We need a remote-controlled tracked slope mower for contractors who cut road embankments and reservoir banks. They still send people out with brushcutters on ground nobody should stand on. It has to work on 45 degree slopes in any direction, in rough grass and bramble, with the operator up to 80 m away. I want at least 900 mm cut per pass, at least 3.5 km/h while mowing and 7 km/h between sites, and three hours on a tank. Crews carry petrol, and everything else in their vans is 12 V. If the radio drops out or somebody hits the stop, it must hold on the slope and the cutter must be still within 5 seconds.

It travels on a plant trailer, so with the cutting head on keep it inside 2.8 m long, 1.4 m wide and 1.25 m high, and under 1,250 kg with full tanks. The head has to come off, because customers will want other tools. The lift must carry a 140 kg tool and raise it clear of a 250 mm kerb. Their tools come with half-inch flat-face hydraulic couplings and 19 mm top-link pins. These machines also slide backwards into trees, so the rear has to take a 3 kN push.

We'll sell about 60 a year. I'd like the build cost under 30,000 euros, and I don't want more than about 5,000 euros tied up in tooling before the first one ships. How it's made, and by whom, is up to you.

**Design reasoning**

**What 45 degrees asks for**

I start with the slope. At 1,131 kg fuelled, the pull down a 45 degree bank is 1,131 × 9.81 × 0.707 = 7.8 kN. Sideways, the machine stays up only while its centre of mass is lower than the distance to the outer edge of the lower track. With tracks 1,200 mm over their edges that is about 600 mm. So the tracks stand out past the body, and the oil tank, pumps and chassis sit low between them.

The customers' tools need an oil supply anyway, which settles the transmission. A belt drive to the cutter would have to follow a head that lifts and tilts, and the tracks would still need their own reversing gear. Oil does both jobs through hoses. An 810 cm³ petrol V-twin of 20.8 kW with a vertical shaft stands on four rubber mounts. It drives two variable piston pumps, one per track, and two gear pumps, one for the cutter and one for the lift, stacked beneath it.

Each track has a bought final drive: a two-speed piston motor, a 25:1 reducer and a spring-applied brake. The sprocket has 10 teeth at 72 mm pitch, so its pitch radius is 115 mm. The slope needs 3.9 kN × 0.115 m, or about 450 N m per side, before rolling losses, against 850 N m rated and 1,090 N m peak. Each pump's 45 litres a minute give 45,000 / 19 / 25 × 0.72 = 68 m a minute, or 4 km/h, in the low range and 8 km/h in the high range. The high range has half the torque, so it is for transfers and not for steep banks.

**Track units that bolt on**

A sprocket at ground level would have its axis at 146 mm and its 188 mm drive flange only 52 mm above the ground. I raise the axis to 280 mm, which puts the flange at 186 mm. The idler stays low at the front, with four rollers between.

The drive hangs on a 20 mm S355 plate. The peak pull of 9.5 kN acts 80 mm from the plate's middle. On the 237 mm high section at the outrigger that gives 760 N m / 15,800 mm³ = 48 MPa. Two 100 × 60 × 6 tubes carry each unit. With the whole machine on one track they share 11 kN × 175 mm, which is about 30 MPa in each tube.

In reverse the idler feels both runs of the track, 2 × 7.4 = 14.8 kN at rated torque. The recoil spring is therefore preloaded to 412 N/mm × 38 mm = 15.7 kN. It gives way by up to 20 mm for a stone, and by 8 mm at peak torque. It is captive on its rod, so setting the track does not change the preload.

**The cutting head**

A single horizontal blade cutting 900 mm needs a deck at least 900 mm long, all of it hanging ahead of the tracks. A flail rotor sweeps a circle of only 350 mm. Twenty flails, each 70 mm wide at 50 mm pitch, cut 19 × 50 + 70 = 1,020 mm. At 3,000 rpm their edges run at 0.175 m × 314 rad/s = 55 m/s.

A motor in line with the rotor would reach at least 535 + 51 + 135 = 721 mm from the centreline. I put it behind the rotor, inside the side plate, with a two-rib belt under a guard whose screw heads end at 654 mm. The motor slides 25 mm forward to free the belt and 15 mm back to tighten it.

When the flow stops, the motor pumps against a 90 bar valve and brakes the rotor with about 23 N m. An estimated inertia of 0.31 kg m² then stops in 0.31 × 314 / 23 = 4.2 s.

The head rides on a gauge roller and two skids. Two 25 mm thick arms lift it, and a hydraulic top link tilts it. The two lift cylinders, 40 mm bore with 22 mm rods, pull on a lever of at least 68 mm: 2 × 876 mm² × 12 MPa × 68 mm = 1,430 N m. Even if the arms alone carried 140 kg at the rotor's axis, 645 mm ahead of the pivot, they would need 886 N m.

**Sixty machines and almost no tooling money**

The tooling limit rules out moulded hoods and pressed panels. Nearly everything structural is laser-cut, folded and welded plate: a 10 mm S235 tub, S355 for most of what the tracks, lift and rear guard load, and 2 mm DC01 for the skins. That is why the body has flat facets and straight folds, and why large covers are split into pieces that can be folded and then welded.

Rollers, axles, pins and rotor stubs are turned. Sprockets, idler discs and skids are cut from 450 HB wear plate. The flails are the exception. At 1,200 a year, with an eye and a curved blade in one piece, they are investment-cast in 42CrMo4 and hardened. Engine, pumps, cylinders, bearings, rubber tracks and valves are bought.

**Oil, petrol and wires on a tilt**

The oil tank holds 30 litres in 41. It breathes through a standpipe in its middle, and its suction stubs sit low in the rear wall, facing the pumps. The fuel pickup stands in the middle of its 30 litre tank. A rim round the filler leads spills outward, away from the silencer.

Tool hoses end in half-inch flat-face couplings at the foot of the hood, with a separate drain coupling. The top-link plates have four 19.5 mm holes for the customers' pins and one larger hole for my own 25 mm pin.

The stop has two channels, each dropping its own relay in series. Both pass through the stop button and the receiver's safety relays, so a lost signal acts like the button. Either one cuts the ignition and all valves, so the track brakes close and the rotor brakes. Leads enter the control box through a split frame with their plugs already on. The rear cover's lead twists along the hinge axis.

**Backwards into a tree**

The bumper itself takes the push: in the middle of the 660 mm between its arms, 3 kN gives 495 N m on about 12 cm³, or 41 MPa. But the grille, rear cover, tailpipe and stop button stand 19 to 46 mm behind it, and an upright trunk would touch them first. On a bank the trunk also leans over the machine, by up to 45 degrees.

So a 48.3 × 4 mm tube, 972 mm long, stands behind all four. Close to the cover and as high, it would keep the cover from opening. I set it lower and farther back, 845 mm up and 164 mm behind the stop button. There a trunk at 45 degrees still misses the cover's edge by 29 mm, the cover swings open above the tube, and a hand reaches over it to the button.

In the middle of the 680 mm between the guard's arms, 3 kN gives 510 N m on 5.7 cm³, or 89 MPa. At the tube's end the nearer arm takes 3.64 kN, 410 mm above the bumper's bolts. That is 1,500 N m, or 24 kN on each of two M12 bolts 62 mm apart, which shear at about 40 kN. It also puts about 180 MPa into the bumper's arm at a bolt hole, so these arms are S355. Four more M12 bolts hold the guard to ears on the bumper, and it comes off before the grille.

**Getting it together, and back apart**

The welded chassis gets its bumper, nose, lift, tanks, valves and electrics first. The side skins follow before the tracks, which would block a driver from their lower screws. The track units are bolted on from inside, by way of the empty engine bay, and then engine and pumps go in as one unit. Bridge, rear cover, hood and grille close it, the rear guard is bolted on behind them, and the head and its top link are pinned on last.

For service, the rear cover swings up 80 degrees. The hood slides forward off its studs after two screws, and a small cover on each track frame opens to the tension nuts.

**Check against the brief**

- 45 degrees: track torque is met. Stability is to be tested. I estimate tipping at 47 degrees facing downhill, only 45 with the head fully raised, and 51 facing uphill with the head carried. With the head floating, the carrier rears at about 34, so mowing straight up anything steeper is missed; such banks are climbed with the head carried. The tracks must stand on more ground at both ends, until every one of these angles is well past 45; how much has to be worked out with the weight of the stronger engine counted in, and longer tracks turn less easily. Grip, sideways tipping and engine lubrication at this angle also need tests. Wet-sump engines like this are seldom approved for 45 degrees, so the stronger one needs its maker's approval for that or a dry sump.
- Cut: width met, 1,020 mm; how it copes with bramble is to be tested. The tracks are 90 mm wider on each side, so passes must overlap.
- Speed: 4 and 8 km/h, met on the level. Straight up 34 degrees, the tracks take 6.0 kW at 3.5 km/h and a fully loaded rotor 11.3 kW. Hydraulic losses push that past the engine's 20.8 kW, so with a full cut it misses 3.5 km/h there. It needs a stronger engine, sized for a full cut straight up 45 degrees with those losses, and perhaps a larger tank for the three hours.
- Three hours: to be tested. About 26 litres are usable on the slope, which allows 8.7 litres an hour. At a typical 0.45 litres per kWh that is 19 kW, so steady full power would miss it; the new engine's mean load must size the tank.
- Radio: the receiver is rated for 100 m; to be tested on site.
- Stop: the brakes close without power; their hold on 45 degrees and the rotor's 4.2 s are to be tested. The receiver's delay and the valve's closing must fit into the remaining 0.8 s, or the braking valve must be set above 90 bar.
- Size: met at about 2,690 × 1,254 × 1,100 mm, including rear guard, belt guard and aerial.
- Mass: met at 1,131 kg.
- Lift: 140 kg met; 278 mm under the gauge roller with the top link at mid-stroke. My own head comes out nearer 162 kg, which needs 1,025 N m on the same lever and is still within the rating.
- Other tools: the head comes off with three pins and three hose couplings. Couplings met, and top-link pins too with a 19 mm top link in place of mine. The lower lugs are missed: my arms are 450 mm apart with 25 mm pins, while category 1, to which 19 mm top-link pins belong, has 22 mm pins 683 mm apart. That takes an adapter frame, which isn't in the model yet; the buyer must still say how wide and high the tools' lugs sit.
- Rear push: met by calculation, anywhere along the guard's 972 mm, for a trunk that stands upright or leans up to 45 degrees over the machine.
- 12 V: met; starter, valves, fan, lamps and receiver all run on it.
- Cost: not costed. Folded plate, turned parts and bought hydraulics serve both limits. Quotes for the whole machine, and for the flails' wax mould and the welding jigs, must be added up before release.

The model that follows still has the short tracks and the 20.8 kW engine. I hold back its release for both: the tracks because it could roll onto someone, the engine because the brief asks for the speed. Together the changes must add less than 119 kg and 110 mm of length, to stay under 1,250 kg and inside 2.8 m.

design.py (build123d, millimetres) builds the pieces and their assembly, and ends with product, the parts list, where each made piece names the folder of its shop programs. Its other words: bodies: what moves as one, the first standing still; joins: how the copies of a body hold; joints: a tree, each at 0 in the pose drawn; stops: copies that meet at the end of a range; loops: pins that close a linkage; couples: gears, screws, belts and cables; rolls: how it runs on the floor; springs: their two ends; cables: drawn only; order: each copy with the way it comes from, and how far; show: about six seconds of the product at work; along: threaded on before the wire is fixed; yearly: how many are made in a year; spec: the ratings, loads, sizes and flows of such a product; drives: what moves each axis; tools: tool points with their payload. Part 1 of 6:

FILE: design.py
"""X is forward, y to the machine's left, z up. Plates that stand lengthwise are sketched in (x, z)."""
import contextlib
import functools
import math
from collections import defaultdict, namedtuple

from build123d import *


LEFT, RIGHT = 1, -1
SIDES = (RIGHT, LEFT)
HAND = {LEFT: "left", RIGHT: "right"}
X, Y, Z = Vector(1, 0, 0), Vector(0, 1, 0), Vector(0, 0, 1)
CLEAR = {3: 3.4, 4: 4.5, 5: 5.5, 6: 6.6, 8: 9, 10: 11, 12: 13.5, 14: 15.5, 16: 17.5, 20: 22}  # clearance holes
CLINCH_HOLE, SUNK_TOP, PANEL_HOLE = {4: 5.4, 6: 8.7}, {8: 18.4, 10: 22.8}, 22.5
COVER_T = 3  # lids, covers and straps
EDGE_BREAK = (0.2, 0.5)
SHIM_T = 1  # what slides into a weldment has this much room a side, and is shimmed to fit
BANJO_THREAD, DRAIN_THREAD, PANEL_THREAD, PORT_THREAD, NECK_THREAD = (14, 1.5), (16, 1.5), (22, 1.5), (27, 2), (60, 2)  # diameter, pitch

# Rubber track 200 x 72 x 38
TRACK_Y, TRACK_WIDTH, TRACK_PITCH, TRACK_LINKS = 500, 200, 72, 38
CARCASS, LUG_HEIGHT, HORN_HEIGHT, HORN_Y, TRACK_WINDOW = 22, 20, 15, (14, 32), (40, 26)
LUG_OUTLINE = [(-36, 15), (-12, 15), (16, 56), (16, 99), (-10, 99), (-10, 62)]

# Sprocket and final drive
SPROCKET_AT, SPROCKET_TEETH, SPROCKET_T = (-386, 280), 10, 20  # number of teeth
SPROCKET_ROOT, SPROCKET_TIP, TOOTH_BASE, TOOTH_TOP = 104, 126, 34, 14
PITCH_RADIUS = SPROCKET_TEETH * TRACK_PITCH / math.tau
DRIVE_PILOT, DRIVE_SCREWS, HUB_CIRCLE, CASE_CIRCLE, CASE_FLANGE = 140, 8, 158, 164, 188

# Rollers on bearings 6204 and the idler on 6306, each bearing behind a shaft seal DIN 3760
Wheel = namedtuple("Wheel", "half bore bearing seal bar cap end bolt")  # bearing and seal: bore, outside, width; bar and end: the axle's diameter and half length
WHEELS = {"Roller": Wheel(58, 40, (20, 47, 14), (28, 47, 7), 25, 23, 68.8, 12), "Idler": Wheel(47.5, 64, (30, 72, 19), (40, 72, 7), 38, 16, 58.5, 10)}
ROLLER_D, ROLLER_WAIST, BEARING_RECESS = 130, (96, 34), 12
ROLLER_Z = CARCASS + LUG_HEIGHT + ROLLER_D / 2
ROLLERS_AT = [(-262 + 210 * k, ROLLER_Z) for k in range(4)]
IDLER_D, IDLER_RIM, IDLER_HUB = 226, 25, 92
IDLER_AT = (577, CARCASS + LUG_HEIGHT + IDLER_D / 2)
TRACK_WHEELS = [(*SPROCKET_AT, SPROCKET_ROOT), (*ROLLERS_AT[0], ROLLER_D / 2), (*IDLER_AT, IDLER_D / 2)]

# Track frame; widths count from the middle of the track
FRAME_HALF, FRAME_T, STRIP_T, PAD_T = 70, 6, 8, 12
MOTOR_PLATE_T = 20  # the peak pull of 9.5 kN, 80 from its middle, bends it with 50 MPa
FRAME_TOP = [(-201, 323), (441, 247)]
FRAME_BELOW = [(441, 228), (580, 228), (602, 200), (602, 112), (580, 98), (-284, 87), (-306, 100), (-299, 141), (-250, 180), (-208, 241)]
ROLLER_STRIP = [(-106, 92), (418, 92), (418, 112), (388, 143), (418, 172), (-106, 166)]
REAR_PAD = [(-108, 180), (-258, 174), (-306, 145), (-315, 97), (-287, 81), (-108, 88)]
NOSE_PAD = [(442, 235), (584, 234), (610, 203), (612, 109), (585, 91), (442, 90), (425, 115), (394, 143), (428, 176)]
ACCESS_AT, ACCESS_COVER, ACCESS_WINDOW, ACCESS_SCREWS = (112, 218), (250, 92), (196, 76), (222, 70)
OUTRIGGERS_AT, OUTRIGGER, OUTRIGGER_FLANGE, OUTRIGGER_BOLTS = [(-150, 240), (280, 226)], (100, 60, 6), (170, 84, 12), (140, 44)

# Tensioner; lengths count along its slide from the idler
SLIDE_TILT, DRAW_BACK, RECOIL = 7, 30, 20  # drawn back, the idler frees 60 of track to change it; recoil frees 40, too little to jump a tooth
CHEEK, CHEEK_T, CHEEK_HALF, YOKE_T, AXLE_SEAT_T = (-143, 30), 10, 28, 25, 8
PUSH_TUBE, ROD_LENGTH, SEAT_T, SEAT_SPIGOT, ANCHOR_PILOT, BULKHEAD_T, BULKHEAD_HIGH = (33.7, 6, 231), 480, 10, 12, (40, 14), 12, 116
# 412 N/mm: 15.7 kN fitted, above the 14.8 on the idler in reverse at rated torque; at peak torque it gives 8
SPRING_WIRE, SPRING_D, SPRING_COILS, SPRING_FITTED, SPRING_FREE = 22, 110, 8.5, 290, 328

# Chassis
TUB_HALF, TUB_T, TUB_FLOOR, TUB_TOP, TUB_REAR, TUB_FRONT = 325, 10, 165, 520, -590, 556
WALL_T, WALL_HALF, WALL_TOP, WALL_SHOULDER = 8, 436, 590, 543
BARS_X, BAR = (-440, -140), (60, 20, 930)
BAR_TOP = TUB_TOP + BAR[1]
BELLY_HATCH, BELLY_PLATE, BELLY_SCREWS = (240, 300), (360, 440, 6), (290, 240)
RAIL_TOP, RAIL_T, RAIL_Y, RAIL_SCREW_Y = 847, 6, (432, 477), 448
RAIL_STUDS, BRIDGE_SCREW_X = {"hood": (-105, 0), "bridge": (-195,), "cover": (-560, -410)}, -340
STUD_NECK, STUD_HEAD, KEYHOLE_SLIDE = 10, (16, 6), 16  # hood and bridge slide forward off their studs
POST_Y, POST_SCREWS_Z = (400, 458), (618, 777)
SIDE_POST_X, SWITCH_POST_X, ISOLATOR_AT = (30, 90), (-95, 90), (-55, 560)
KEY_SWITCH_AT = (-385, 449)
COUPLINGS_Y, COUPLING_Z = (-125, -80, 80, 125), 567
DRAIN_COUPLING_Y = -40
BUMPER_HALF, BUMPER_T, BUMPER_END_T = 495, 5, 6
BUMPER_SECTION = [(-604, 511), (-692, 520), (-695, 378), (-645, 371)]
BUMPER_END = [(-692, 520), (-525, 501), (-527, 476), (-603, 433), (-645, 371), (-695, 378)]
BUMPER_BOLTS = [(-470, 449), (-525, 420)]
# Rear guard: its bar's diameter, wall and length; the cover swings open above it
REAR_BAR, REAR_BAR_AT, REAR_ARM_T, REAR_BOLTS = (48.3, 4, 972), (-905, 845), 10, [(-772, 480), (-720, 440)]

# Bodywork; corners of the left half, on the outer faces
SKIN_T, SKIN_R, BRIDGE_T, SEAM = 2, 2, 3, 3
SILL_Y, CREASE_Y, CREASE_Z, ROOF_Y, ROOF_Z = 480, 441, 961, 320, 1070
HOOD_REAR, HOOD_BROW, HOOD_KNEE, HOOD_FOOT, HOOD_CHIN = (-150, -132), (156, 938), 105, (566, 599), (438, 551)
RECESS_HALF, RECESS_CORNER, RECESS_RUN_OUT = 166, (152, 138, 877), 640
NOSE_SCREW, NOSE_SLOT = (270, 576), 26
SCREEN, SCREEN_KNOBS, SCREEN_SCREWS = (356, 264), (-160, 150), (160, 240)
BRIDGE_FRONT, BRIDGE_REAR = (-153, -135, -108), (-366, -287, -170)  # at sill, crease and roof
LAMP_Y, LAMP_Z, LAMP, LAMP_SHELF_Z, AERIAL_AT = 252, 1018, (156, 44, 46), 978, (-142, -35)
COVER_TOP, COVER_BROW, COVER_REAR = 1046, -380, [(-697, 1046), (-718, 868)]
VENTS_AT, VENT_ROWS, VENT_PITCH, VENT_SPANS = (-527, 941), 6, (10.6, 12.4), [(0, 45), (59, 95), (109, 136), (150, 168)]
STOP_BUTTON_AT = (-250, 950)
BEACON_AT, BEACON, VENT_CAP_AT, VENT_CAP = (-455, -20), (80, 38), (-500, 85), (110, 48)
HINGE_AT, COVER_SWING, HINGE_LUG_T, COVER_LUG_T, SHOULDER_SCREW = (-700, 859), 80, 6, 8, (8, 10)
STAY_Y, STAY_FOOT_Z, STAY_TOP_X, STAY_LUG_REACH, STAY_TUBE, STAY_ROD = -425, 805, -320, 22, 18, 8
LATCH_AT, LATCH_CAM, LAMP_SHELF_Y, LAMP_SHELF_REAR = (-250, -310), (45, 19, 4), (175, 400), -222
DUCT_X, DUCT_HALF, DUCT_FLOOR, DUCT_SEAL = (-432, -146), 165, 902, (248, 276, 15)  # the seal is squeezed to 11
AIR_SLOT, AIR_SLOTS, AIR_SLOT_PITCH = (100, 10), (11, 3), (14, 106)  # behind the bridge
SKIN_REAR, SKIN_KNEE, SKIN_SEAM, SKIN_NOSE = -602, 101, (195, 512, 612), (563, 441, 540)
SKIN_CREASE_REAR, SKIRT, SKIRT_SCREWS = 779, [(-602, 519), (563, 392)], {"rear": (-470, -150, 150), "front": (260, 500)}
SKIN_WINDOW, WINDOW_R, WINDOW_TRIM = [(-200, 505), (-5, 484), (-5, 604), (-160, 642), (-200, 620)], 16, (7, 2)
SEAM_STRIP, FILLER_OPENING = (25, 3), (-595, -445, 270, 985)  # leg, thickness; x from, x to, y on the roof, z on the shoulder
SLATS, SLAT_PITCH, SLAT_TOP, SLAT_DEPTH, SLAT_HALF, SLAT_FALL = 6, 52, 810, 112, 486, 8
COMBS_Y, COMB_T, COMB_SPINE = (-452, -100, 100, 452), 4, 16
TAILPIPE_SLAT = 2  # this slat, counted from 0 at the top, is parted round the tailpipe

# Nose and lift
TOWER_Y, TOWER_T, CAP_T, ARM_Y, ARM_T, LUG_T, EAR_T = (115, 315), 8, 5, 225, 25, 12, 16
NOSE_BACK = TUB_FRONT + 2 * WALL_T
TOWER_CAP = [(NOSE_BACK, 535), (629, 533), (714, 496), (713, 403)]
TOWER_FACE = [(698, 403), (676, 153)]
TOWER_BOLTS, NOSE_BOLTS = [(606, 390), (609, 301)], [(y, z) for y in (-160, 160) for z in (215, 490)]
LINK_PLATE_Y, LINK_PLATE_T, LINK_HOLES = 32, 10, [(745, 316 + 51 * k) for k in range(5)]
PIN_D, PIN_PLAY, BUSH_D, FLAG_T, FLAG_REACH = 25, 0.1, 30, 6, 27
PIN_HOLE, SPARE_HOLE = PIN_D + 0.3, 19.5  # the spare holes take other tools' pins of category 1; this top link fits its own hole only
CYLINDER_TOP, ARM_PIVOT, ARM_EYE, ARM_TIP, ARM_TUBE = (597, 452), (745, 193), (820, 240), (1085, 215), (940, 218)
LINK_FOOT, LINK_TIP = LINK_HOLES[1], (1100, 440)
CROSS_TUBE = (60, 5)
LIFT_RANGE, TILT_RANGE = (-10, 50), (-35, 35)

# Flail head, 1070 over its side plates; it cuts 1020 wide
HEAD_HALF, SIDE_T, SHELL_T, SHELL_LIP = 535, 6, 3, 20
SIDE_OUTLINE = [(1200, 112, 20), (1218, 42, 5), (1580, 83), (1580, 419), (1514, 461, 8), (1256, 461), (1249, 469), (1212, 467, 25), (1176, 424, 60), (1140, 398, 60)]
SIDE_TAILS = {RIGHT: [(1066, 312, 50), (1057, 288, 30), (1013, 255, 45), (1013, 205, 50), (1060, 156, 55), (1160, 165, 30)],
              LEFT: [(1078, 326, 20), (1018, 326, 10), (976, 282, 10), (976, 188, 10), (1018, 144, 10), (1182, 137, 10)]}  # the left closes the belt guard's back
TYPE_PLATE, TYPE_PLATE_AT, TYPE_PLATE_LEAN = (107, 72, 0.5), (1238, 399), 12.5
SHELL_SECTION = [(1578, 425), (1516, 464), (1255, 464), (1180, 385), (1180, 175)]
FLANGE_X, FLANGE_BAR, FLANGE_BOLT_Y, FLANGE_BOLTS_Z = 1586, (37, 6), 556, (134, 388)
FRONT_HOOD, FRONT_HALF, HEAD_CHEEK_T = [(1595, 428), (1720, 338), (1720, 248)], 543, 5
FLAP, FLAP_T, FLAP_BOLT_Z, FLAP_BOLTS_Y = (283, 135), 6, 268, [237.5 * k for k in range(-2, 3)]
HITCH_T, HITCH_HALF = 6, 170
HEAD_BEAM = (80, 30, 3)  # high, deep, wall
HEAD_LUG_TOP = SHELL_SECTION[-2][1] - 4  # the lugs run up the rear wall to where its fold begins
HITCH_BOLTS = [(1335, -115), (1335, 0), (1335, 115), (1465, -115), (1465, 115)]
ROTOR_AT, ROTOR_TUBE, ROTOR_HALF, JOURNAL_D = (1390, 230), (75, 6), 505, 40
FLAIL_PITCH, FLAIL_RADIUS = 50, 66
# From the middle outward; the other half stands opposite, so that both forces and couples cancel
FLAIL_ANGLES = (0, 108, 234, 342, 141, 254, 36, 198, 306, 90)
FLAIL_EYE, FLAIL_EYE_D, FLAIL_WIDTH, FLAIL_BUSH, FLAIL_LUG_T = 25, 34, 70, (18, 26), 8
FLAIL_BLADE = [(62, -8), (72, -12), (96, -12), (104, 0), (107, 28), (104, 28), (90, 5), (62, 5)]
BEARING_BOLTS, SET_SCREW_AT, GATE_T, GATE_SLOT = 144, 42, 12, 56  # flange unit UCFL208
COVER_BOLTS_X, COVER_STUDS, STACKED_NUTS = (1290, 1540), (60, 25), 4
SKID_BOLTS, SKID_SPARES = [(1247, 68), (1390, 90)], [(1267, 65), (1263, 97)]
MOTOR_AT, MOTOR_BOLTS, MOTOR_PILOT = (1076, 235), 106.4, 68  # two bolts as on an SAE A flange
MOTOR_TRAVEL = (-15, 25)  # back to tighten the belt, and forward to lift it over the rims, as ISO 155 asks
SLIDE_T, SLIDE_X, SLIDE_HALF, JACK_Y, JACK_LUG_X, JACK_LUG_T, JACK_SCREW = 6, (-74, 72), 68, 552, 1176, 12, 70
PULLEY_D, PULLEY_WIDTH, PULLEY_BORE, PULLEY_Y, KEY = 124, 36, 30, 590, (8, 7, 28)  # two grooves SPA, key DIN 6885
END_WASHER = (11, 44, 6)
GROOVE, GROOVE_PITCH = (12.7, 3.2, 13.8), 15  # top width, bottom width, depth
GUARD_OUTLINE = [(980, 190), (1020, 148), (1440, 130), (1492, 190), (1492, 270), (1440, 330), (1020, 322), (980, 280)]
GUARD_Y, GUARD_POSTS, GUARD_NOTCH = 649, [(1280, 235), (1472, 230)], (1146, 1226)
GAUGE_AT, GAUGE_TUBE, GAUGE_HALF, GAUGE_BEARING = (1178, 76), (152, 3), 510, (25, 52, 15)
GAUGE_DISC_T = 12  # each disc alone carries its stub
HOUSING_D, HOUSING_LENGTH, HOUSING_SCREWS, SCRAPER_AT, SKID_ARM_T = 104, 48, 72, (1086, 62), 8
SKID_LINE, SKID_Y, SKID_T, FOOT_T = [(1295, 42), (1590, 75), (1658, 102)], (535, 590), 15, 8

# Power unit, tanks and electrics
CRANK_X, MOUNT_Y, MOUNT_HEIGHT, CRADLE = sum(BARS_X) / 2, 195, 25, (360, 450, 8)
ENGINE_BASE = BAR_TOP + MOUNT_HEIGHT + CRADLE[2]
ENGINE_BOLTS, CRANK_D, BELL_LENGTH, PUMP_PILOT, PUMP_BOLTS = 184, 28.575, 90, 82.55, 106.4  # SAE A pump face
TANK_FOOT_T = 6
FUEL_TANK, FUEL_AT, FUEL_T = (388, 192, 420), (-388, 328, BAR_TOP + TANK_FOOT_T), 2  # 30 litres
FUEL_BOLTS = [(BARS_X[0], 446), (BARS_X[1], 446), (BARS_X[1], 260)]
# 30 litres in 41: on 45 degrees, whichever way, the standpipe's foot stays in the air and the suction stubs stay 35 under the oil
OIL_TANK, OIL_AT, OIL_T = (250, 440, 390), (65, 0, TUB_FLOOR + TUB_T + TANK_FOOT_T), 3
OIL_BOLTS, OIL_FOOT, BAFFLE_Y, BAFFLE_HIGH = [(OIL_AT[0] + dx, y) for dx in (-150, 150) for y in (-180, 180)], (330, 50), 50, 240
STANDPIPE, STUB_OUT, STUB_IN = (60.3, 2, 205), 45, 10
STUBS = {"Suction stub": (42.4, 2), "Hose stub": (26.9, 2)}  # 76 litres a minute to the gear pumps at 1.1 m/s; 18 to the charge pump at 0.7
FILTER_PAD, FILTER_BOWL, FILTER_BOLTS, FILTER_FLANGE, FILTER_INLET, FILTER_TURN = (112, 12), 66, 90, 10, (58, 34), 65
TRAY_X, TRAY_Z, TRAY_T, TRAY_BOLTS = (392, 545), 385, 8, [(412, 346), (528, 346)]
VALVE_X, VALVE_Y, VALVE_BOLT_Y, VALVE_PORTS, FLOAT_VALVE_Y = 470, 150, 99, [35 * k for k in range(-2, 3)], -45
STAND_SECTION, STAND_BOLTS, COOLER, COOLER_SCREWS = [(95, 815), (430, 590)], [(130, 495), (390, 495)], (330, 300, 55), (280, 330)
SHELF_AT, SHELF, BATTERY, BATTERY_AT = (-295, -347), (570, 230, 8), (207, 175, 190), (-430, -335)
SILENCER_AT, SILENCER_D, SILENCER_HALF, TAILPIPE_D, TAILPIPE_END = (-238, 125), 104, 150, 38, -735
SHIELD, SHIELD_T, SHIELD_GAP, SHIELD_BOSSES_Y = (124, 340, 130), 1, 12, (-90, 90)
SPILL_RIM, SPILL_BEND = (110, 86, 15), 6  # wide, reach to each side of the filler, high; radius of its middle
RIM_T, RIM_WIDTH, GASKET_T, LID_SPACER = 5, 14, 3, (4.3, 8, 2)  # the spacers leave the gasket squeezed by a third
BOX, BOX_AT, BOX_T, BOARD, BOARD_HOLES = (200, 170, 85), (-140, -335), 1.5, (170, 150, 1.6), (160, 140)
BOARD_MIDDLE_POSTS = [(57, -24), (57, 24)]
ENTRY_FRAME, ENTRY_WINDOW, ENTRY_SCREWS, ENTRY_PITCH, ENTRY_ROWS = (160, 68, 17), (138, 36), (146, 54), 24, (36, 58)
PLUG_ROWS, RECEIVER_SCREWS, EARTH_STUD_AT = (68, 46), 126, (-445, 765)


# ---------------------------------------------------------------- helpers

def facing(point, way, x_dir=None):
    """A place whose z points the given way."""
    return Location(Plane(point, x_dir=x_dir, z_dir=way))


def across(at, y):
    """The point of a side view (x, z) at the width y."""
    return Vector(at[0], y, at[1])


def mirrored(points, side=RIGHT):
    return [Vector(p.X, side * p.Y, p.Z) for p in map(Vector, points)]


def grid(size, centre=(0, 0)):
    return [(centre[0] + i * size[0] / 2, centre[1] + j * size[1] / 2) for i in (-1, 1) for j in (-1, 1)]


def ring(d, count, start=0):
    return [(d / 2 * math.cos(a), d / 2 * math.sin(a)) for a in (math.radians(start + 360 * k / count) for k in range(count))]


def on_line(line, x):
    (x0, z0), (x1, z1) = line[:2]
    return z0 + (x - x0) * (z1 - z0) / (x1 - x0)


def through(a, b, c):
    return Plane(a, x_dir=Vector(b) - Vector(a), z_dir=(Vector(b) - Vector(a)).cross(Vector(c) - Vector(a)))


def meet(plane, x=None, y=None, z=None):
    """The point of a plane that has the two coordinates given."""
    given, normal = [x, y, z], list(plane.z_dir)
    k = given.index(None)
    given[k] = 0
    given[k] = (plane.origin - Vector(given)).dot(plane.z_dir) / normal[k]
    return Vector(given)


def outline(corners, r=0, mode=Mode.ADD):
    """Draws a polygon with round corners; a corner's third number is its own radius."""
    spots = [Vector(c[0], c[1]) for c in corners]
    radii = [c[2] if len(c) > 2 else r for c in corners]
    if sum(a.cross(b).Z for a, b in zip(spots, spots[1:] + spots[:1])) < 0:
        spots, radii = spots[::-1], radii[::-1]
    edges, ends = [], []
    for before, corner, after, radius in zip(spots[-1:] + spots, spots, spots[1:] + spots[:1], radii):
        u, v = (before - corner).normalized(), (after - corner).normalized()
        leg = radius / math.tan(math.acos(u.dot(v)) / 2)
        ends.append((corner + u * leg, corner + v * leg))
        if radius:
            edges.append(Edge.make_tangent_arc(ends[-1][0], -u, ends[-1][1]))
    edges += [Edge.make_line(a[1], b[0]) for a, b in zip(ends, ends[1:] + ends[:1])]
    face = Face(Wire.combine(edges)[0])
    add(face if face.normal_at().Z > 0 else -face, mode=mode)


def circles(spots, d, mode=Mode.SUBTRACT):
    with Locations(*spots):
        Circle(d / 2, mode=mode)


def holes(places, d, depth):
    """Drills along -z of each place."""
    with Locations(*places):
        Cylinder(d / 2, depth, align=(Align.CENTER, Align.CENTER, Align.MAX), mode=Mode.SUBTRACT)


def post(place, d, length, mode=Mode.ADD):
    """A cylinder along +z of the place."""
    with Locations(place):
        Cylinder(d / 2, length, align=(Align.CENTER, Align.CENTER, Align.MIN), mode=mode)


def block(xs, ys, zs, r=0, mode=Mode.ADD):
    """A box between limits, with upright edges of radius r."""
    box = Solid.make_box(xs[1] - xs[0], ys[1] - ys[0], zs[1] - zs[0], Plane((xs[0], ys[0], zs[0])))
    add(box.fillet(r, box.edges().filter_by(Axis.Z)) if r else box, mode=mode)


def turned(profile, place=Location(), mode=Mode.ADD):
    """Revolves a half section (r, z) about the z of the place."""
    half = Face(Wire.make_polygon([(r, 0, z) for r, z in profile]))
    add(Solid.revolve(half, 360, Axis.Z).moved(place), mode=mode)


def both_ends(half):
    """Completes a half section that is symmetric about z = 0."""
    return half + [(r, -z) for r, z in reversed(half)]


def slots(plane, rows, width, t):
    """Cuts round-ended slots through a facet; each row is the two ends of one."""
    with BuildSketch(plane) as sketch:
        for a, b in ([plane.to_local_coords(p) for p in row] for row in rows):
            with Locations(((a.X + b.X) / 2, (a.Y + b.Y) / 2)):
                SlotOverall((b - a).length, width, rotation=math.degrees(math.atan2(b.Y - a.Y, b.X - a.X)))
    extrude(sketch.sketch, t + 0.5, both=True, mode=Mode.SUBTRACT)


def window(plane, corners, r, t):
    """Cuts an opening with corners of radius r through a facet."""
    with BuildSketch(plane) as sketch:
        outline([tuple(plane.to_local_coords(p))[:2] for p in corners], r)
    extrude(sketch.sketch, t + 0.5, both=True, mode=Mode.SUBTRACT)


def strip(section, y0, y1):
    """The facets of a side view's line (x, z), drawn out across the machine."""
    return [[across(a, y0), across(b, y0), across(b, y1), across(a, y1)] for a, b in zip(section, section[1:])]


def folded(facets, out, t, r, own=None):
    """Sheet metal of thickness t and inside radius r. The facets are corner lists of one face of the sheet, which on
    the first facet looks toward out. Each is bent from the first earlier one that it shares an edge with; other shared
    edges are open corners, with a gap that is welded shut. Of a shell in several pieces, own lists this one's facets."""
    facets, own = [[Vector(p) for p in facet] for facet in facets], own or range(len(facets))
    sides = lambda f: list(zip(f, f[1:] + f[:1]))
    normal = lambda f: sum((a.cross(b) for a, b in sides(f)), Vector()).normalized()
    same = lambda e, f: (e[0] - f[0]).length + (e[1] - f[1]).length < 1e-4
    if normal(facets[0]).dot(out) < 0:
        facets[0].reverse()
    trims, bends = defaultdict(float), []
    for k, facet in enumerate(facets):
        shared = [(j, m, e) for j in range(k) for m, e in enumerate(sides(facets[j])) if any(same(e, f) or same(e[::-1], f) for f in sides(facet))]
        if shared and any(same(shared[0][2], f) for f in sides(facet)):
            facet.reverse()
        for count, (j, m, e) in enumerate(shared):
            n = next(n for n, f in enumerate(sides(facet)) if same(e[::-1], f))
            cross = normal(facets[j]).cross(normal(facet))
            angle = math.atan2(cross.dot((e[1] - e[0]).normalized()), normal(facets[j]).dot(normal(facet)))
            gap = 0.05 if (j in own) != (k in own) else 0.25 if count else 0
            radius = 0 if gap else r if abs(angle) > math.radians(5) else 12 * r  # a slight bend comes out wide
            if k in own and not gap:
                bends.append((j, m, k, n, angle, radius))
            reach = radius + (t if angle > 0 else 0)
            trims[j, m] = trims[k, n] = reach * math.tan(abs(angle) / 2) + gap
    flats = []
    for k, facet in enumerate(facets):
        ways = [(b - a).normalized() for a, b in sides(facet)]
        corners = []
        for m, corner in enumerate(facet):
            sine = ways[m - 1].cross(ways[m]).dot(normal(facet))
            corners.append(corner + (ways[m] * trims[k, (m - 1) % len(facet)] - ways[m - 1] * trims[k, m]) / sine)
        flats.append(corners)
    solids = [Solid.extrude(Face(Wire.make_polygon(flats[k])), normal(facets[k]) * -t) for k in own]
    for j, m, k, n, angle, radius in bends:
        (a, b), (c, d), up = sides(flats[j])[m], sides(flats[k])[n], normal(facets[j])
        way = (b - a).normalized()
        a, b = a + way * max(0, (d - a).dot(way)), b + way * min(0, (c - b).dot(way))
        centre = a + up * (-radius - t if angle > 0 else radius)
        solids.append(Solid.revolve(Face(Wire.make_polygon([a, b, b - up * t, a - up * t])), math.degrees(abs(angle)), Axis(centre, way * math.copysign(1, angle))))
    add(solids[0].fuse(*solids[1:], tol=1e-5))


def wrap(wheels, grow=0):
    """The path of a belt round wheels (x, z, radius), which are listed anticlockwise."""
    normals = []
    for (x0, z0, r0), (x1, z1, r1) in zip(wheels, wheels[1:] + wheels[:1]):
        normals.append(math.atan2(z1 - z0, x1 - x0) - math.acos((r0 - r1) / math.hypot(x1 - x0, z1 - z0)))
    spot = lambda w, a: Vector(w[0] + (w[2] + grow) * math.cos(a), 0, w[1] + (w[2] + grow) * math.sin(a))
    edges = []
    for wheel, after, come, go in zip(wheels, wheels[1:] + wheels[:1], normals[-1:] + normals, normals):
        edges.append(Edge.make_three_point_arc(spot(wheel, come), spot(wheel, come + (go - come) % math.tau / 2), spot(wheel, go)))
        edges.append(Edge.make_line(spot(wheel, go), spot(after, go)))
    return edges


# ---------------------------------------------------------------- standard parts

HEXAGON = {4: (7, 2.8), 6: (10, 4), 8: (13, 5.3), 10: (16, 6.4), 12: (18, 7.5), 14: (21, 8.8), 16: (24, 10), 20: (30, 12.5)}  # across flats, head
LOCK_NUT = {4: (3.2, 5), 8: (6.8, 9.2), 10: (8.4, 11.4), 12: (10.8, 14.4), 20: (18, 24)}
SOCKET = {3: (5.5, 2.5), 4: (7, 3), 5: (8.5, 4), 6: (10, 5), 8: (13, 6), 10: (16, 8), 12: (18, 10)}  # head, key
BUTTON = {3: (5.7, 1.65, 2), 4: (7.6, 2.2, 2.5), 5: (9.5, 2.75, 3), 6: (10.5, 3.3, 4), 8: (14, 4.4, 5)}


def hexagon(flats, length, z=0, mode=Mode.ADD):
    with BuildSketch(Plane.XY.offset(z)) as sketch:
        RegularPolygon(flats / 2, 6, major_radius=False)
    extrude(sketch.sketch, length, mode=mode)


def shank(d, length):
    return [(d / 2, 0), (d / 2, 0.6 - length), (d / 2 - 0.6, -length), (0, -length)]


@functools.cache
def make_bolt(d, length):
    with BuildPart() as part:
        hexagon(*HEXAGON[d])
        turned([(0, 0), *shank(d, length)])
    return part.part


@functools.cache
def make_cap_screw(d, length):
    head, key = SOCKET[d]
    with BuildPart() as part:
        turned([(0, d), (head / 2, d), (head / 2, 0), *shank(d, length)])
        hexagon(key, d, 0.45 * d, Mode.SUBTRACT)
    return part.part


@functools.cache
def make_button_screw(d, length):
    head, height, key = BUTTON[d]
    with BuildPart() as part:
        turned([(0, height), (0.22 * head, height), (0.45 * head, 0.4 * height), (head / 2, 0.15 * height), (head / 2, 0), *shank(d, length)])
        hexagon(key, height, 0.3 * height, Mode.SUBTRACT)
    return part.part


@functools.cache
def make_sunk_screw(d, length):
    with BuildPart() as part:
        turned([(0, 0), (1.12 * d, 0), (d / 2, -0.62 * d), *shank(d, length)[1:]])
        hexagon(0.6 * d, d, -0.4 * d, Mode.SUBTRACT)
    return part.part


@functools.cache
def make_set_screw(d, length):
    with BuildPart() as part:
        turned([(0, 0), *shank(d, length)])
        hexagon(d / 2, d, -0.4 * length, Mode.SUBTRACT)
    return part.part


@functools.cache
def make_nut(d, height, flats=None):
    with BuildPart() as part:
        hexagon(flats or HEXAGON[d][0], height)
        Hole(d / 2)
    return part.part


@functools.cache
def make_lock_nut(d):
    body, height = LOCK_NUT[d]
    with BuildPart() as part:
        hexagon(HEXAGON[d][0], body)
        turned([(0, body), (0.47 * HEXAGON[d][0], body), (0.4 * HEXAGON[d][0], height), (0, height)])
        Hole(d / 2)
    return part.part


@functools.cache
def make_ring(bore, outside, length):
    with BuildPart() as part:
        post(Location(), outside, length)
        Hole(bore / 2)
    return part.part


@functools.cache
def make_clinch_nut(d):
    body, height = {4: (8, 2), 6: (11, 4)}[d]
    with BuildPart() as part:
        turned([(d / 2, -0.9), (CLINCH_HOLE[d] / 2, -0.9), (CLINCH_HOLE[d] / 2, 0), (body / 2, 0), (body / 2, height), (d / 2, height)])
    return part.part


def race(bearing):
    return round(0.68 * bearing[0] + 0.32 * bearing[1], 1)


def make_inner_ring(bearing):
    return make_ring(bearing[0], race(bearing), bearing[2])


def make_outer_ring(bearing):
    return make_ring(race(bearing) + 0.6, bearing[1], bearing[2])


@functools.cache
def make_shaft_seal(seal):
    """Its back looks along -z, and its lip outward."""
    r, outside, width = seal[0] / 2, seal[1] / 2 + 0.1, seal[2]
    with BuildPart() as part:
        turned([(r + 1.5, 0), (outside - 0.6, 0), (outside, 1), (outside, width), (outside - 2, width), (outside - 2, 2), (r + 3, 2), (r + 2, width - 1), (r + 0.5, width - 1),
                (r - 0.25, width - 2.5)])
    return part.part


@functools.cache
def make_threaded_rod(d, length):
    with BuildPart() as part:
        turned([(0, 0), *shank(d, length)])
    return part.part


@functools.cache
def make_stud(d, length):
    """Self-clinching; z = 0 is the sheet's far face."""
    with BuildPart() as part:
        turned([(0, 0), *shank(d, length)], Rot(180, 0, 0))
    return part.part


@functools.cache
def make_grease_nipple():
    with BuildPart() as part:
        hexagon(7, 4)
        turned([(0, 11), (2, 11), (3.25, 9), (2.2, 7), (2.2, 4), (3, 4), *shank(6, 5.5)])
    return part.part


@functools.cache
def make_key():
    with BuildPart() as part:
        with BuildSketch():
            SlotOverall(KEY[2], KEY[0])
        extrude(amount=KEY[1])
    return part.part


@functools.cache
def make_r_clip():
    """The straight leg lies along x through the pin, whose axis is z."""
    with BuildPart() as part:
        with BuildLine() as wire:
            FilletPolyline((28, 0), (-62, 0), (-62, 24), (-34, 24), (-20, 9), (-8, 14.5), (8, 14.5), (19, 8), (30, 16), radius=8)
        with BuildSketch(Plane((28, 0, 0), z_dir=-X)):
            Circle(2)
        sweep(path=wire.line)
    return part.part


# ---------------------------------------------------------------- running gear

SLIDE = Pos(across(IDLER_AT, 0)) * Rot(0, SLIDE_TILT, 0)  # x along the tensioner's slide
NUT_M8, NUT_M10, NUT_M20, THIN_NUT_M20 = 6.8, 8.4, 18, 10
TUBE_END = CHEEK[0] - PUSH_TUBE[2]
SEAT_AT = TUBE_END - 2 * (NUT_M20 + THIN_NUT_M20) - DRAW_BACK
BULKHEAD_AT = SEAT_AT - 2 * SEAT_T - SPRING_FITTED
PILOT_PORT = 40  # a final drive's speed-range port, ahead of its axis
SPROCKET_BORE = round(DRIVE_PILOT + 0.2, 1)
FRAME_OUT = FRAME_HALF + FRAME_T
OUTRIGGER_LENGTH = TRACK_Y - FRAME_HALF - MOTOR_PLATE_T - TUB_HALF - OUTRIGGER_FLANGE[2]


def track_station(distance):
    """A place on the track's inner face, so far along its cords from the sprocket's top: x along, z outward."""
    cord = PITCH_RADIUS - SPROCKET_ROOT
    path = wrap(TRACK_WHEELS, cord)
    distance %= sum(edge.length for edge in path)
    for edge in path:
        if distance <= edge.length:
            along = edge.tangent_at(distance / edge.length)
            return facing(edge.position_at(distance / edge.length) - Y.cross(along) * cord, Y.cross(along), along)
        distance -= edge.length


@functools.cache
def make_rubber_track():
    pitch = sum(edge.length for edge in wrap(TRACK_WHEELS, PITCH_RADIUS - SPROCKET_ROOT)) / TRACK_LINKS
    links = [track_station(k * pitch) for k in range(TRACK_LINKS)]
    cores = [track_station((k + 0.5) * pitch) for k in range(TRACK_LINKS)]
    band = lambda grow: Solid.extrude(Face(Wire(wrap(TRACK_WHEELS, grow))).moved(Pos(0, -TRACK_WIDTH / 2)), Y * TRACK_WIDTH)
    lug = lambda side: Solid.extrude(Face(Wire.make_polygon([(a, side * y, CARCASS - 9) for a, y in LUG_OUTLINE])), Z * (LUG_HEIGHT + 11))
    horn = lambda y: Solid.extrude(Face(Wire.make_polygon([(-14, y, 5), (14, y, 5), (6, y, -HORN_HEIGHT), (-6, y, -HORN_HEIGHT)])), Y * (HORN_Y[1] - HORN_Y[0]))
    with BuildPart() as part:
        add(band(CARCASS))
        add([lug(LEFT).moved(p) for p in links] + [lug(RIGHT).moved(p) for p in cores])
        add(band(CARCASS + LUG_HEIGHT), mode=Mode.INTERSECT)
        add(band(0), mode=Mode.SUBTRACT)
        add([horn(y).moved(p) for p in cores for y in (HORN_Y[0], -HORN_Y[1])])
        with Locations(*links):
            Box(*TRACK_WINDOW, 2 * CARCASS + 4, mode=Mode.SUBTRACT)
    return part.part


@functools.cache
def make_sprocket():
    root = math.sqrt(SPROCKET_ROOT ** 2 - (TOOTH_BASE / 2) ** 2)
    with BuildPart() as part:
        with BuildSketch() as sketch:
            Circle(SPROCKET_ROOT)
            with PolarLocations(0, SPROCKET_TEETH):
                outline([(root, -TOOTH_BASE / 2), (SPROCKET_TIP, -TOOTH_TOP / 2, 5), (SPROCKET_TIP, TOOTH_TOP / 2, 5), (root, TOOTH_BASE / 2)])
            fillet([v for v in sketch.vertices() if abs(math.hypot(v.X, v.Y) - SPROCKET_ROOT) < 0.01 and abs(v.Y) > 1], 6)
            circles([(0, 0)], SPROCKET_BORE)
            circles(ring(HUB_CIRCLE, DRIVE_SCREWS), CLEAR[8])
        extrude(amount=SPROCKET_T)
    return part.part


@functools.cache
def make_drive_case():
    """Two-speed piston motor with brake; z = 0 is the middle of the track, z points outward."""
    r = DRIVE_PILOT / 2
    with BuildPart() as part:
        turned([(0, -215), (52, -215), (60, -207), (60, -120), (r, -110), (r, -FRAME_HALF), (CASE_FLANGE / 2, -FRAME_HALF), (CASE_FLANGE / 2, -52), (r, -52), (r, -36),
                (45, -36), (45, 40), (0, 40)])
        holes([facing((*p, -FRAME_HALF), -Z) for p in ring(CASE_CIRCLE, DRIVE_SCREWS, 22.5)], 10, 18)
        for spot in grid((44, 44)):
            post(facing((*spot, -215), -Z), 24, 16)
        post(facing((PILOT_PORT, 0, -215), -Z), 16, 16)
    return part.part


@functools.cache
def make_drive_hub():
    """The planetary reducer's ring gear, with the sprocket's flange and the cover."""
    r, face = DRIVE_PILOT / 2, -SPROCKET_T / 2
    with BuildPart() as part:
        turned([(45.05, -35.9), (r, -35.9), (r, face - 16), (87, face - 16), (87, face), (r, face), (r, 60), (r - 2, 61), (r, 62), (r, 83), (r - 4, 88), (61, 88),
                (60, 85), (57, 85), (55, 89), (0, 89), (0, 40.1), (45.05, 40.1)])
        holes([Pos(*p, face) for p in ring(HUB_CIRCLE, DRIVE_SCREWS)], 8, 16)
        holes([Pos(0, y, 89) for y in (-36, 36)], 14, 2)
    return part.part


def bearing_shoulder(wheel):
    return wheel.half - BEARING_RECESS - wheel.bearing[2]


def wheel_bore(wheel):
    """From the middle out to one face: the bore, the seat of a bearing and its seal, and the lead-in."""
    seat, shoulder = wheel.bearing[1] / 2 - 0.005, bearing_shoulder(wheel)
    return [(wheel.bore / 2, shoulder), (seat, shoulder), (seat, wheel.half - 1), (seat + 1, wheel.half)]


ROLLER_HALF, IDLER_HALF = WHEELS["Roller"].half, WHEELS["Idler"].half
ROLLER_PROFILE = both_ends(wheel_bore(WHEELS["Roller"]) + [(ROLLER_D / 2 - 3, ROLLER_HALF), (ROLLER_D / 2, ROLLER_HALF - 3), (ROLLER_D / 2, ROLLER_WAIST[1]),
        (ROLLER_WAIST[0] / 2, ROLLER_WAIST[1])])
IDLER_PROFILE = both_ends(wheel_bore(WHEELS["Idler"]) + [(IDLER_HUB / 2 - 1, IDLER_HALF), (IDLER_HUB / 2, IDLER_HALF - 1)])
AXLE_THREAD, SPIGOT = 32, SPRING_D / 2 - SPRING_WIRE - 1
SEAT_PROFILE = [(10.5, 0), (SPRING_D / 2 - 0.5, 0), (SPRING_D / 2, 0.5), (SPRING_D / 2, SEAT_T), (SPIGOT, SEAT_T), (SPIGOT, SEAT_T + SEAT_SPIGOT - 1),
                (SPIGOT - 1, SEAT_T + SEAT_SPIGOT), (10.5, SEAT_T + SEAT_SPIGOT)]
ANCHOR_PROFILE = [(10.5, -ANCHOR_PILOT[1]), (ANCHOR_PILOT[0] / 2 - 1, -ANCHOR_PILOT[1]), (ANCHOR_PILOT[0] / 2, 1 - ANCHOR_PILOT[1]), (ANCHOR_PILOT[0] / 2, 0), *SEAT_PROFILE[1:]]


def cap_profile(wheel):
    """The seal's lip runs on its sleeve, and its rim fills the wheel's mouth but for 0.5."""
    bore, sleeve, rim = wheel.bearing[0] / 2 + 0.1, wheel.seal[0] / 2, wheel.seal[1] / 2 - 0.5
    return [(bore, 0), (sleeve - 1, 0), (sleeve, 2), (sleeve, BEARING_RECESS - 3), (rim, BEARING_RECESS - 3), (rim, BEARING_RECESS), (sleeve + 2, BEARING_RECESS + 2),
            (sleeve + 2, wheel.cap - 1), (sleeve + 1, wheel.cap), (bore, wheel.cap)]


def axle_profile(wheel):
    """The ends stand short of what they are bolted to, so that the bolts clamp caps and inner rings: a roller's by 0.2,
    and the idler's by 1, as the thickness of the fork's rolled seat plates scatters."""
    journal, shoulder = wheel.bearing[0] / 2 + 0.005, bearing_shoulder(wheel)
    return both_ends([(0, wheel.end), (journal - 1, wheel.end), (journal, wheel.end - 1), (journal, shoulder), (wheel.bar / 2, shoulder)])


@functools.cache
def make_roller():
    with BuildPart() as part:
        turned(ROLLER_PROFILE)
    return part.part


@functools.cache
def make_idler_hub():
    with BuildPart() as part:
        turned(IDLER_PROFILE)
    return part.part


def make_idler_disc():
    return make_ring(IDLER_HUB + 0.2, IDLER_D, IDLER_RIM)


def blind_thread(place, d, depth):
    """A tapped hole, and the tap drill's run-out with its point."""
    core = {8: 6.8, 10: 8.5, 12: 10.2}[d] / 2
    turned([(0, 0), (d / 2, 0), (d / 2, -depth), (core, -depth), (core, -depth - 5), (0, -depth - 5 - 0.6 * core)], place, Mode.SUBTRACT)


def axle(wheel):
    with BuildPart() as part:
        turned(axle_profile(wheel))
        for way in (Z, -Z):
            blind_thread(facing(way * wheel.end, way), wheel.bolt, AXLE_THREAD)
    return part.part


@functools.cache
def make_roller_axle():
    return axle(WHEELS["Roller"])


@functools.cache
def make_idler_axle():
    return axle(WHEELS["Idler"])


@functools.cache
def make_roller_cap():
    with BuildPart() as part:
        turned(cap_profile(WHEELS["Roller"]))
    return part.part


@functools.cache
def make_idler_cap():
    with BuildPart() as part:
        turned(cap_profile(WHEELS["Idler"]))
    return part.part


@functools.cache
def make_spring_seat():
    with BuildPart() as part:
        turned(SEAT_PROFILE)
    return part.part


@functools.cache
def make_spring_anchor():
    """The rear seat; its pilot stands in the bulkhead."""
    with BuildPart() as part:
        turned(ANCHOR_PROFILE)
    return part.part


def make_push_tube():
    d, wall, length = PUSH_TUBE
    return make_ring(d - 2 * wall, d, length)


@functools.cache
def make_axle_seat():
    """The idler's axle lies in its slot, and bears on the slot's end."""
    gap, half = WHEELS["Idler"].bearing[0] / 2 + 0.15, CHEEK_HALF - 3
    with BuildPart() as part:
        with BuildSketch():
            outline([(-70, -half), (22, -half), (22, -gap), (0, -gap, 0), (0, gap, 0), (22, gap), (22, half), (-70, half)], 3)
            circles([(0, 0)], 2 * gap)
        extrude(amount=-AXLE_SEAT_T)
    return part.part


def make_recoil_spring():
    return make_ring(SPRING_D - 2 * SPRING_WIRE, SPRING_D, SPRING_FITTED)


@functools.cache
def make_fork_cheek():
    with BuildPart() as part:
        with BuildSketch():
            outline([(CHEEK[0], -CHEEK_HALF, 2), (CHEEK[1], -CHEEK_HALF, 12), (CHEEK[1], CHEEK_HALF, 12), (CHEEK[0], CHEEK_HALF, 2)])
        extrude(amount=CHEEK_T)
        with Locations((0, 0, CHEEK_T)):
            CounterSinkHole(CLEAR[10] / 2, SUNK_TOP[10] / 2, counter_sink_angle=90)
    return part.part


@functools.cache
def make_fork_yoke():
    """x points up. Its lower corners are cut away to pass over the front roller."""
    high, wide = CHEEK_HALF - 4, FRAME_HALF - CHEEK_T - 0.5
    half = [(high, wide), (-8, wide), (-8, 32), (-high, 22)]
    with BuildPart() as part:
        with BuildSketch():
            outline(half + [(x, -y) for x, y in reversed(half)])
        extrude(amount=YOKE_T)
    return part.part


@functools.cache
def make_fork_guide():
    """The fork's cheek slides in its slot."""
    end, gap = CHEEK[0] - DRAW_BACK - 2, CHEEK_HALF + 0.4
    with BuildPart() as part:
        with BuildSketch(Plane.XZ):
            outline([(end - 16, -44), (8, -44), (8, -gap), (end, -gap, 1), (end, gap, 1), (8, gap), (8, 44), (end - 16, 44)], 3)
        extrude(amount=CHEEK_T / 2, both=True)
    return part.part


@functools.cache
def make_spring_bulkhead():
    with BuildPart() as part:
        with BuildSketch():
            RectangleRounded(BULKHEAD_HIGH, 2 * FRAME_HALF, 2)
            circles([(0, 0)], ANCHOR_PILOT[0] + 1)
        extrude(amount=BULKHEAD_T)
    return part.part


@functools.cache
def make_motor_plate():
    """It ends round the drive's flange, 10 inside the track."""
    centre, r = Vector(SPROCKET_AT), CASE_FLANGE / 2
    top, below = [(u, v - FRAME_T - 0.2) for u, v in FRAME_TOP], [(u, v - 8) for u, v in FRAME_BELOW[4:7]]

    def tangent(point, way):
        spoke = Vector(point) - centre
        return (*tuple(centre + spoke.normalized().rotate(Axis.Z, way * math.degrees(math.acos(r / spoke.length))) * r)[:2], 0)

    with BuildPart() as part:
        with BuildSketch(Plane.XZ):
            outline([(*top[1], 0), (*FRAME_BELOW[0], 0), *FRAME_BELOW[1:4], *below, tangent(below[-1], -1), tangent(top[0], 1), (*top[0], 0)], 8)
            circles([SPROCKET_AT], CASE_FLANGE, Mode.ADD)
            circles(ROLLERS_AT, CLEAR[12])
            with Locations(SPROCKET_AT):
                circles([(0, 0)], DRIVE_PILOT + 0.4)
                circles(ring(CASE_CIRCLE, DRIVE_SCREWS, 22.5), CLEAR[10])
        extrude(amount=MOTOR_PLATE_T / 2, both=True)
    return part.part


def track_guard(side):
    """The frame's outer plate, folded over to form its roof."""
    out = side * FRAME_OUT
    plate = [across(p, out) for p in FRAME_TOP + FRAME_BELOW]
    with BuildPart() as part:
        folded([plate, strip(FRAME_TOP, out, -side * (FRAME_HALF + 4))[0]], Y * side, FRAME_T, 8)
        holes([facing(across(p, out), Y * side) for p in ROLLERS_AT], CLEAR[12], FRAME_T)
        holes([facing(across(p, out), Y * side) for p in ACCESS_HOLES], 6, FRAME_T)
        with BuildSketch(Plane.XZ.offset(-out)):
            with Locations((ACCESS_AT[0], ACCESS_AT[1] - 2)):
                RectangleRounded(*ACCESS_WINDOW, 16)
        extrude(amount=FRAME_T, both=True, mode=Mode.SUBTRACT)
    return part.part


ACCESS_HOLES = grid(ACCESS_SCREWS, ACCESS_AT)


@functools.cache
def make_track_guard_left():
    return track_guard(LEFT)


@functools.cache
def make_track_guard_right():
    return track_guard(RIGHT)


def side_plate(corners, r, t, *drilled):
    """A flat plate that stands lengthwise, about y = 0; drilled: pairs of spots and their diameter."""
    with BuildPart() as part:
        with BuildSketch(Plane.XZ):
            outline(corners, r)
            for spots, d in drilled:
                circles(spots, d)
        extrude(amount=t / 2, both=True)
    return part.part


def flat_plate(length, width, t, r, *drilled):
    """A rectangular plate on z = 0; drilled: pairs of spots and their diameter."""
    with BuildPart() as part:
        with BuildSketch():
            RectangleRounded(length, width, r) if r else Rectangle(length, width)
            for spots, d in drilled:
                circles(spots, d)
        extrude(amount=t)
    return part.part


@functools.cache
def make_roller_strip():
    return side_plate(ROLLER_STRIP, 3, STRIP_T, (ROLLERS_AT[1:], CLEAR[12]))


@functools.cache
def make_shim():
    """It is slid in by its tab, which lies along -z."""
    return side_plate([(-16, 16), (16, 16), (16, -30), (-16, -30)], 10, SHIM_T, ([(0, 0)], CLEAR[12]))


@functools.cache
def make_rear_pad():
    return side_plate(REAR_PAD, 8, PAD_T, (ROLLERS_AT[:1], CLEAR[12]))


@functools.cache
def make_nose_pad():
    return side_plate(NOSE_PAD, 10, PAD_T)


@functools.cache
def make_access_cover():
    return flat_plate(*ACCESS_COVER, COVER_T, 5, (grid(ACCESS_SCREWS), CLEAR[6]))


@functools.cache
def make_outrigger():
    width, height, wall = OUTRIGGER
    with BuildPart() as part:
        with BuildSketch():
            RectangleRounded(width, height, 2 * wall)
            RectangleRounded(width - 2 * wall, height - 2 * wall, wall, mode=Mode.SUBTRACT)
        extrude(amount=OUTRIGGER_LENGTH)
    return part.part

@functools.cache
def make_outrigger_flange():
    return flat_plate(*OUTRIGGER_FLANGE, 8, (grid(OUTRIGGER_BOLTS), 12), ([(0, 0)], 20))


# ---------------------------------------------------------------- bodywork

SIDE_PLANE = through((0, SILL_Y, RAIL_TOP), (-1, SILL_Y, RAIL_TOP), (0, CREASE_Y, CREASE_Z))
SHOULDER_PLANE = through((0, CREASE_Y, CREASE_Z), (-1, CREASE_Y, CREASE_Z), (0, ROOF_Y, ROOF_Z))
TOP_PLANE = through((HOOD_REAR[1], 0, CREASE_Z), across(HOOD_BROW, 0), across(HOOD_BROW, 1))
SLOPE_PLANE = through(across(HOOD_BROW, 0), across(HOOD_FOOT, 0), across(HOOD_FOOT, 1))
BROW, KNEE, CHIN = meet(SIDE_PLANE, x=HOOD_BROW[0], z=HOOD_BROW[1]), Vector(HOOD_KNEE, SILL_Y, RAIL_TOP), Vector(HOOD_FOOT[0], *HOOD_CHIN)
CHAMFER_PLANE = through(BROW, CHIN, KNEE)
FOOT = meet(CHAMFER_PLANE, x=HOOD_FOOT[0], z=HOOD_FOOT[1])
RUN_OUT = meet(SLOPE_PLANE.offset(-SKIN_T - 0.2), x=RECESS_RUN_OUT, y=RECESS_HALF)
FLOOR_PLANE = through(RECESS_CORNER, *mirrored([RECESS_CORNER]), RUN_OUT)
FLOOR_SLOPE = Vector(RUN_OUT.X - RECESS_CORNER[0], 0, RUN_OUT.Z - RECESS_CORNER[2]).normalized()
SCREEN_PLACE = facing(Vector(RECESS_CORNER[0], 0, RECESS_CORNER[2]) + FLOOR_SLOPE * (SCREEN[0] / 2 + 10), FLOOR_PLANE.z_dir, FLOOR_SLOPE)
SCREEN_KNOB_SPOTS = [(x, 0) for x in SCREEN_KNOBS]
SCREEN_SCREW_SPOTS = grid((2 * SCREEN_SCREWS[0], SCREEN_SCREWS[1]))
FACE_PLANE = through((BRIDGE_FRONT[1], 0, CREASE_Z), (BRIDGE_FRONT[1], 1, CREASE_Z), (BRIDGE_FRONT[2], 0, ROOF_Z))
TAIL_PLANE = through(across(COVER_REAR[0], 0), across(COVER_REAR[0], 1), across(COVER_REAR[1], 0))
SKIRT_PLANE = through(across(SKIRT[0], 0), across(SKIRT[1], 0), across(SKIRT[1], 1))
LAMP_X = meet(FACE_PLANE, y=0, z=LAMP_Z).X - 4


def on_side(plane, side):
    """A plane of the left half, or its twin on the right."""
    return Plane(*mirrored([plane.origin, plane.x_dir, plane.z_dir], side))


def sill_flange(x0, x1, cut0=0, cut1=0):
    return [Vector(x0, SILL_Y, RAIL_TOP), Vector(x1, SILL_Y, RAIL_TOP), Vector(x1 - cut1, RAIL_Y[0], RAIL_TOP), Vector(x0 + cut0, RAIL_Y[0], RAIL_TOP)]


def rail_studs(panel, z, *sides):
    return [Vector(x, side * RAIL_SCREW_Y, z) for side in sides or SIDES for x in RAIL_STUDS[panel]]


def keyholes(spots, t):
    slots(Plane.XY.offset(RAIL_TOP), [(p - X * KEYHOLE_SLIDE, p + X * (STUD_NECK / 2 + 2)) for p in spots], STUD_NECK + 1, t)
    holes([facing(p - X * KEYHOLE_SLIDE, -Z) for p in spots], STUD_HEAD[0] + 2, t)


def stud_profile(t):
    """A sheet of thickness t slides under its head. A screw from under the rail holds it."""
    neck, head, top = STUD_NECK / 2, STUD_HEAD[0] / 2, t + 0.3 + STUD_HEAD[1]
    return [(3, 0), (neck, 0), (neck, t + 0.3), (head - 1, t + 0.3), (head, t + 1.3), (head, top - 2), (head - 2, top), (3, top)]


@functools.cache
def make_hood_stud():
    with BuildPart() as part:
        turned(stud_profile(SKIN_T))
    return part.part


@functools.cache
def make_bridge_stud():
    with BuildPart() as part:
        turned(stud_profile(BRIDGE_T))
    return part.part


def hood_half(side):
    """The two halves are butt-welded down the middle, and the seam is ground flat."""
    rear, sill = Vector(HOOD_REAR[1], CREASE_Y, CREASE_Z), Vector(HOOD_REAR[0], SILL_Y, RAIL_TOP)
    brow, foot, chin = across(HOOD_BROW, RECESS_HALF), across(HOOD_FOOT, RECESS_HALF), Vector(CHIN.X, RECESS_HALF, CHIN.Z)
    top = [rear, BROW, brow, *(meet(TOP_PLANE, x=RECESS_CORNER[0], y=y) for y in (RECESS_HALF, 0)), Vector(rear.X, 0, rear.Z)]
    facets = [top, [BROW, FOOT, foot, brow], [rear, BROW, KNEE, sill], [BROW, FOOT, CHIN, KNEE], [FOOT, CHIN, chin, foot], sill_flange(sill.X, KNEE.X, 4, 30)]
    on_edge = lambda z: BROW + (FOOT - BROW) * ((BROW.Z - z) / (BROW.Z - FOOT.Z))
    with BuildPart() as part:
        folded([mirrored(facet, side) for facet in facets], Z, SKIN_T, SKIN_R)
        starts = [(on_edge(904 - 13 * k) - Y * 13, length) for k, length in enumerate((48, 62, 72, 72, 64, 56, 47, 38))]
        slots(SLOPE_PLANE, [mirrored([start, start - Y * length], side) for start, length in starts], 9, SKIN_T)
        starts = [(on_edge(903 - 11.5 * k) - X * 20, length) for k, length in enumerate((20, 38, 56, 72, 68, 59, 50, 41, 32))]
        slots(on_side(CHAMFER_PLANE, side), [mirrored([meet(CHAMFER_PLANE, x=start.X - dx, z=start.Z) for dx in (0, length)], side) for start, length in starts], 6, SKIN_T)
        screw = Vector(CHIN.X, side * NOSE_SCREW[0], NOSE_SCREW[1])
        slots(Plane.YZ.offset(CHIN.X), [(screw - Z * NOSE_SLOT / 2, screw + Z * NOSE_SLOT / 2)], CLEAR[8], SKIN_T)
        keyholes(rail_studs("hood", RAIL_TOP, side), SKIN_T)
    return part.part


@functools.cache
def make_hood_half_left():
    return hood_half(LEFT)


@functools.cache
def make_hood_half_right():
    return hood_half(RIGHT)


@functools.cache
def make_intake_tray():
    """The floor and walls of the hood's recess."""
    corner, end = Vector(RECESS_CORNER), TUB_FRONT - 2
    rim = meet(SLOPE_PLANE.offset(-SKIN_T - 0.2), x=HOOD_BROW[0] - 1, y=RECESS_HALF)
    low, high = (p + (RUN_OUT - p) * ((end - p.X) / (RUN_OUT.X - p.X)) for p in (corner, rim))
    pair = lambda a, b: [a, b, *mirrored([b, a])]
    wall = through(corner, rim, *mirrored([rim]))
    with BuildPart() as part:
        folded([pair(corner, low), pair(corner, rim), *(mirrored([corner, low, high, rim], side) for side in SIDES)], Z, SKIN_T, SKIN_R)
        slots(wall, [[meet(wall, y=y + dy, z=z) for dy in (-40, 40)] for y in (-90, 0, 90) for z in (899, 911, 923)], 6, SKIN_T)
        with BuildSketch(Plane(SCREEN_PLACE)):
            with Locations((-5, 0)):
                RectangleRounded(SCREEN[0] - 80, SCREEN[1] - 50, 15)
            circles(SCREEN_KNOB_SPOTS, CLINCH_HOLE[6], Mode.ADD)
            circles(SCREEN_SCREW_SPOTS, CLINCH_HOLE[4], Mode.ADD)
        extrude(amount=-SKIN_T, mode=Mode.SUBTRACT)
    return part.part


@functools.cache
def make_intake_mesh():
    return flat_plate(*SCREEN, 1, 6, (SCREEN_KNOB_SPOTS, CLEAR[6]), (SCREEN_SCREW_SPOTS, CLEAR[4]))


@functools.cache
def make_intake_frame():
    """A rim and eight spokes over the mesh."""
    with BuildSketch() as panes:
        with Locations((-5, 0)):
            Rectangle(SCREEN[0] - 70, SCREEN[1] - 44)
            for angle in (0, 38, 90, -38):
                Rectangle(2 * SCREEN[0], 12, rotation=angle, mode=Mode.SUBTRACT)
            Circle(42, mode=Mode.SUBTRACT)
    with BuildPart() as part:
        with BuildSketch():
            RectangleRounded(*SCREEN, 6)
            add(panes.sketch, mode=Mode.SUBTRACT)
            circles(SCREEN_KNOB_SPOTS, CLEAR[6])
            circles(SCREEN_SCREW_SPOTS, CLEAR[4])
        extrude(amount=SKIN_T)
    return part.part


@functools.cache
def make_star_knob():
    with BuildPart() as part:
        turned([(0, 16), (8, 16), (8, 0), *shank(6, 14)])
        with BuildSketch(Plane.XY.offset(16)):
            Circle(21)
            circles(ring(54, 5), 20)
        extrude(amount=15)
    return part.part


BRIDGE_SCREWS = [Pos(BRIDGE_SCREW_X, side * RAIL_SCREW_Y, RAIL_TOP + BRIDGE_T) for side in SIDES]


@functools.cache
def make_bridge_band():
    front, rear = ([Vector(x, y, z) for x, y, z in zip(xs, (SILL_Y, CREASE_Y, ROOF_Y), (RAIL_TOP, CREASE_Z, ROOF_Z))] for xs in (BRIDGE_FRONT, BRIDGE_REAR))
    facets = [[front[2], rear[2], *mirrored([rear[2], front[2]])]]
    for facet in ([front[2], rear[2], rear[1], front[1]], [front[1], rear[1], rear[0], front[0]], sill_flange(rear[0].X, front[0].X)):
        facets += [mirrored(facet, side) for side in SIDES]
    with BuildPart() as part:
        folded(facets, Z, BRIDGE_T, BRIDGE_T)
        keyholes(rail_studs("bridge", RAIL_TOP), BRIDGE_T)
        holes(BRIDGE_SCREWS, CLEAR[6], BRIDGE_T)
        holes([Pos(*AERIAL_AT, ROOF_Z)], CLEAR[6], BRIDGE_T)
    return part.part
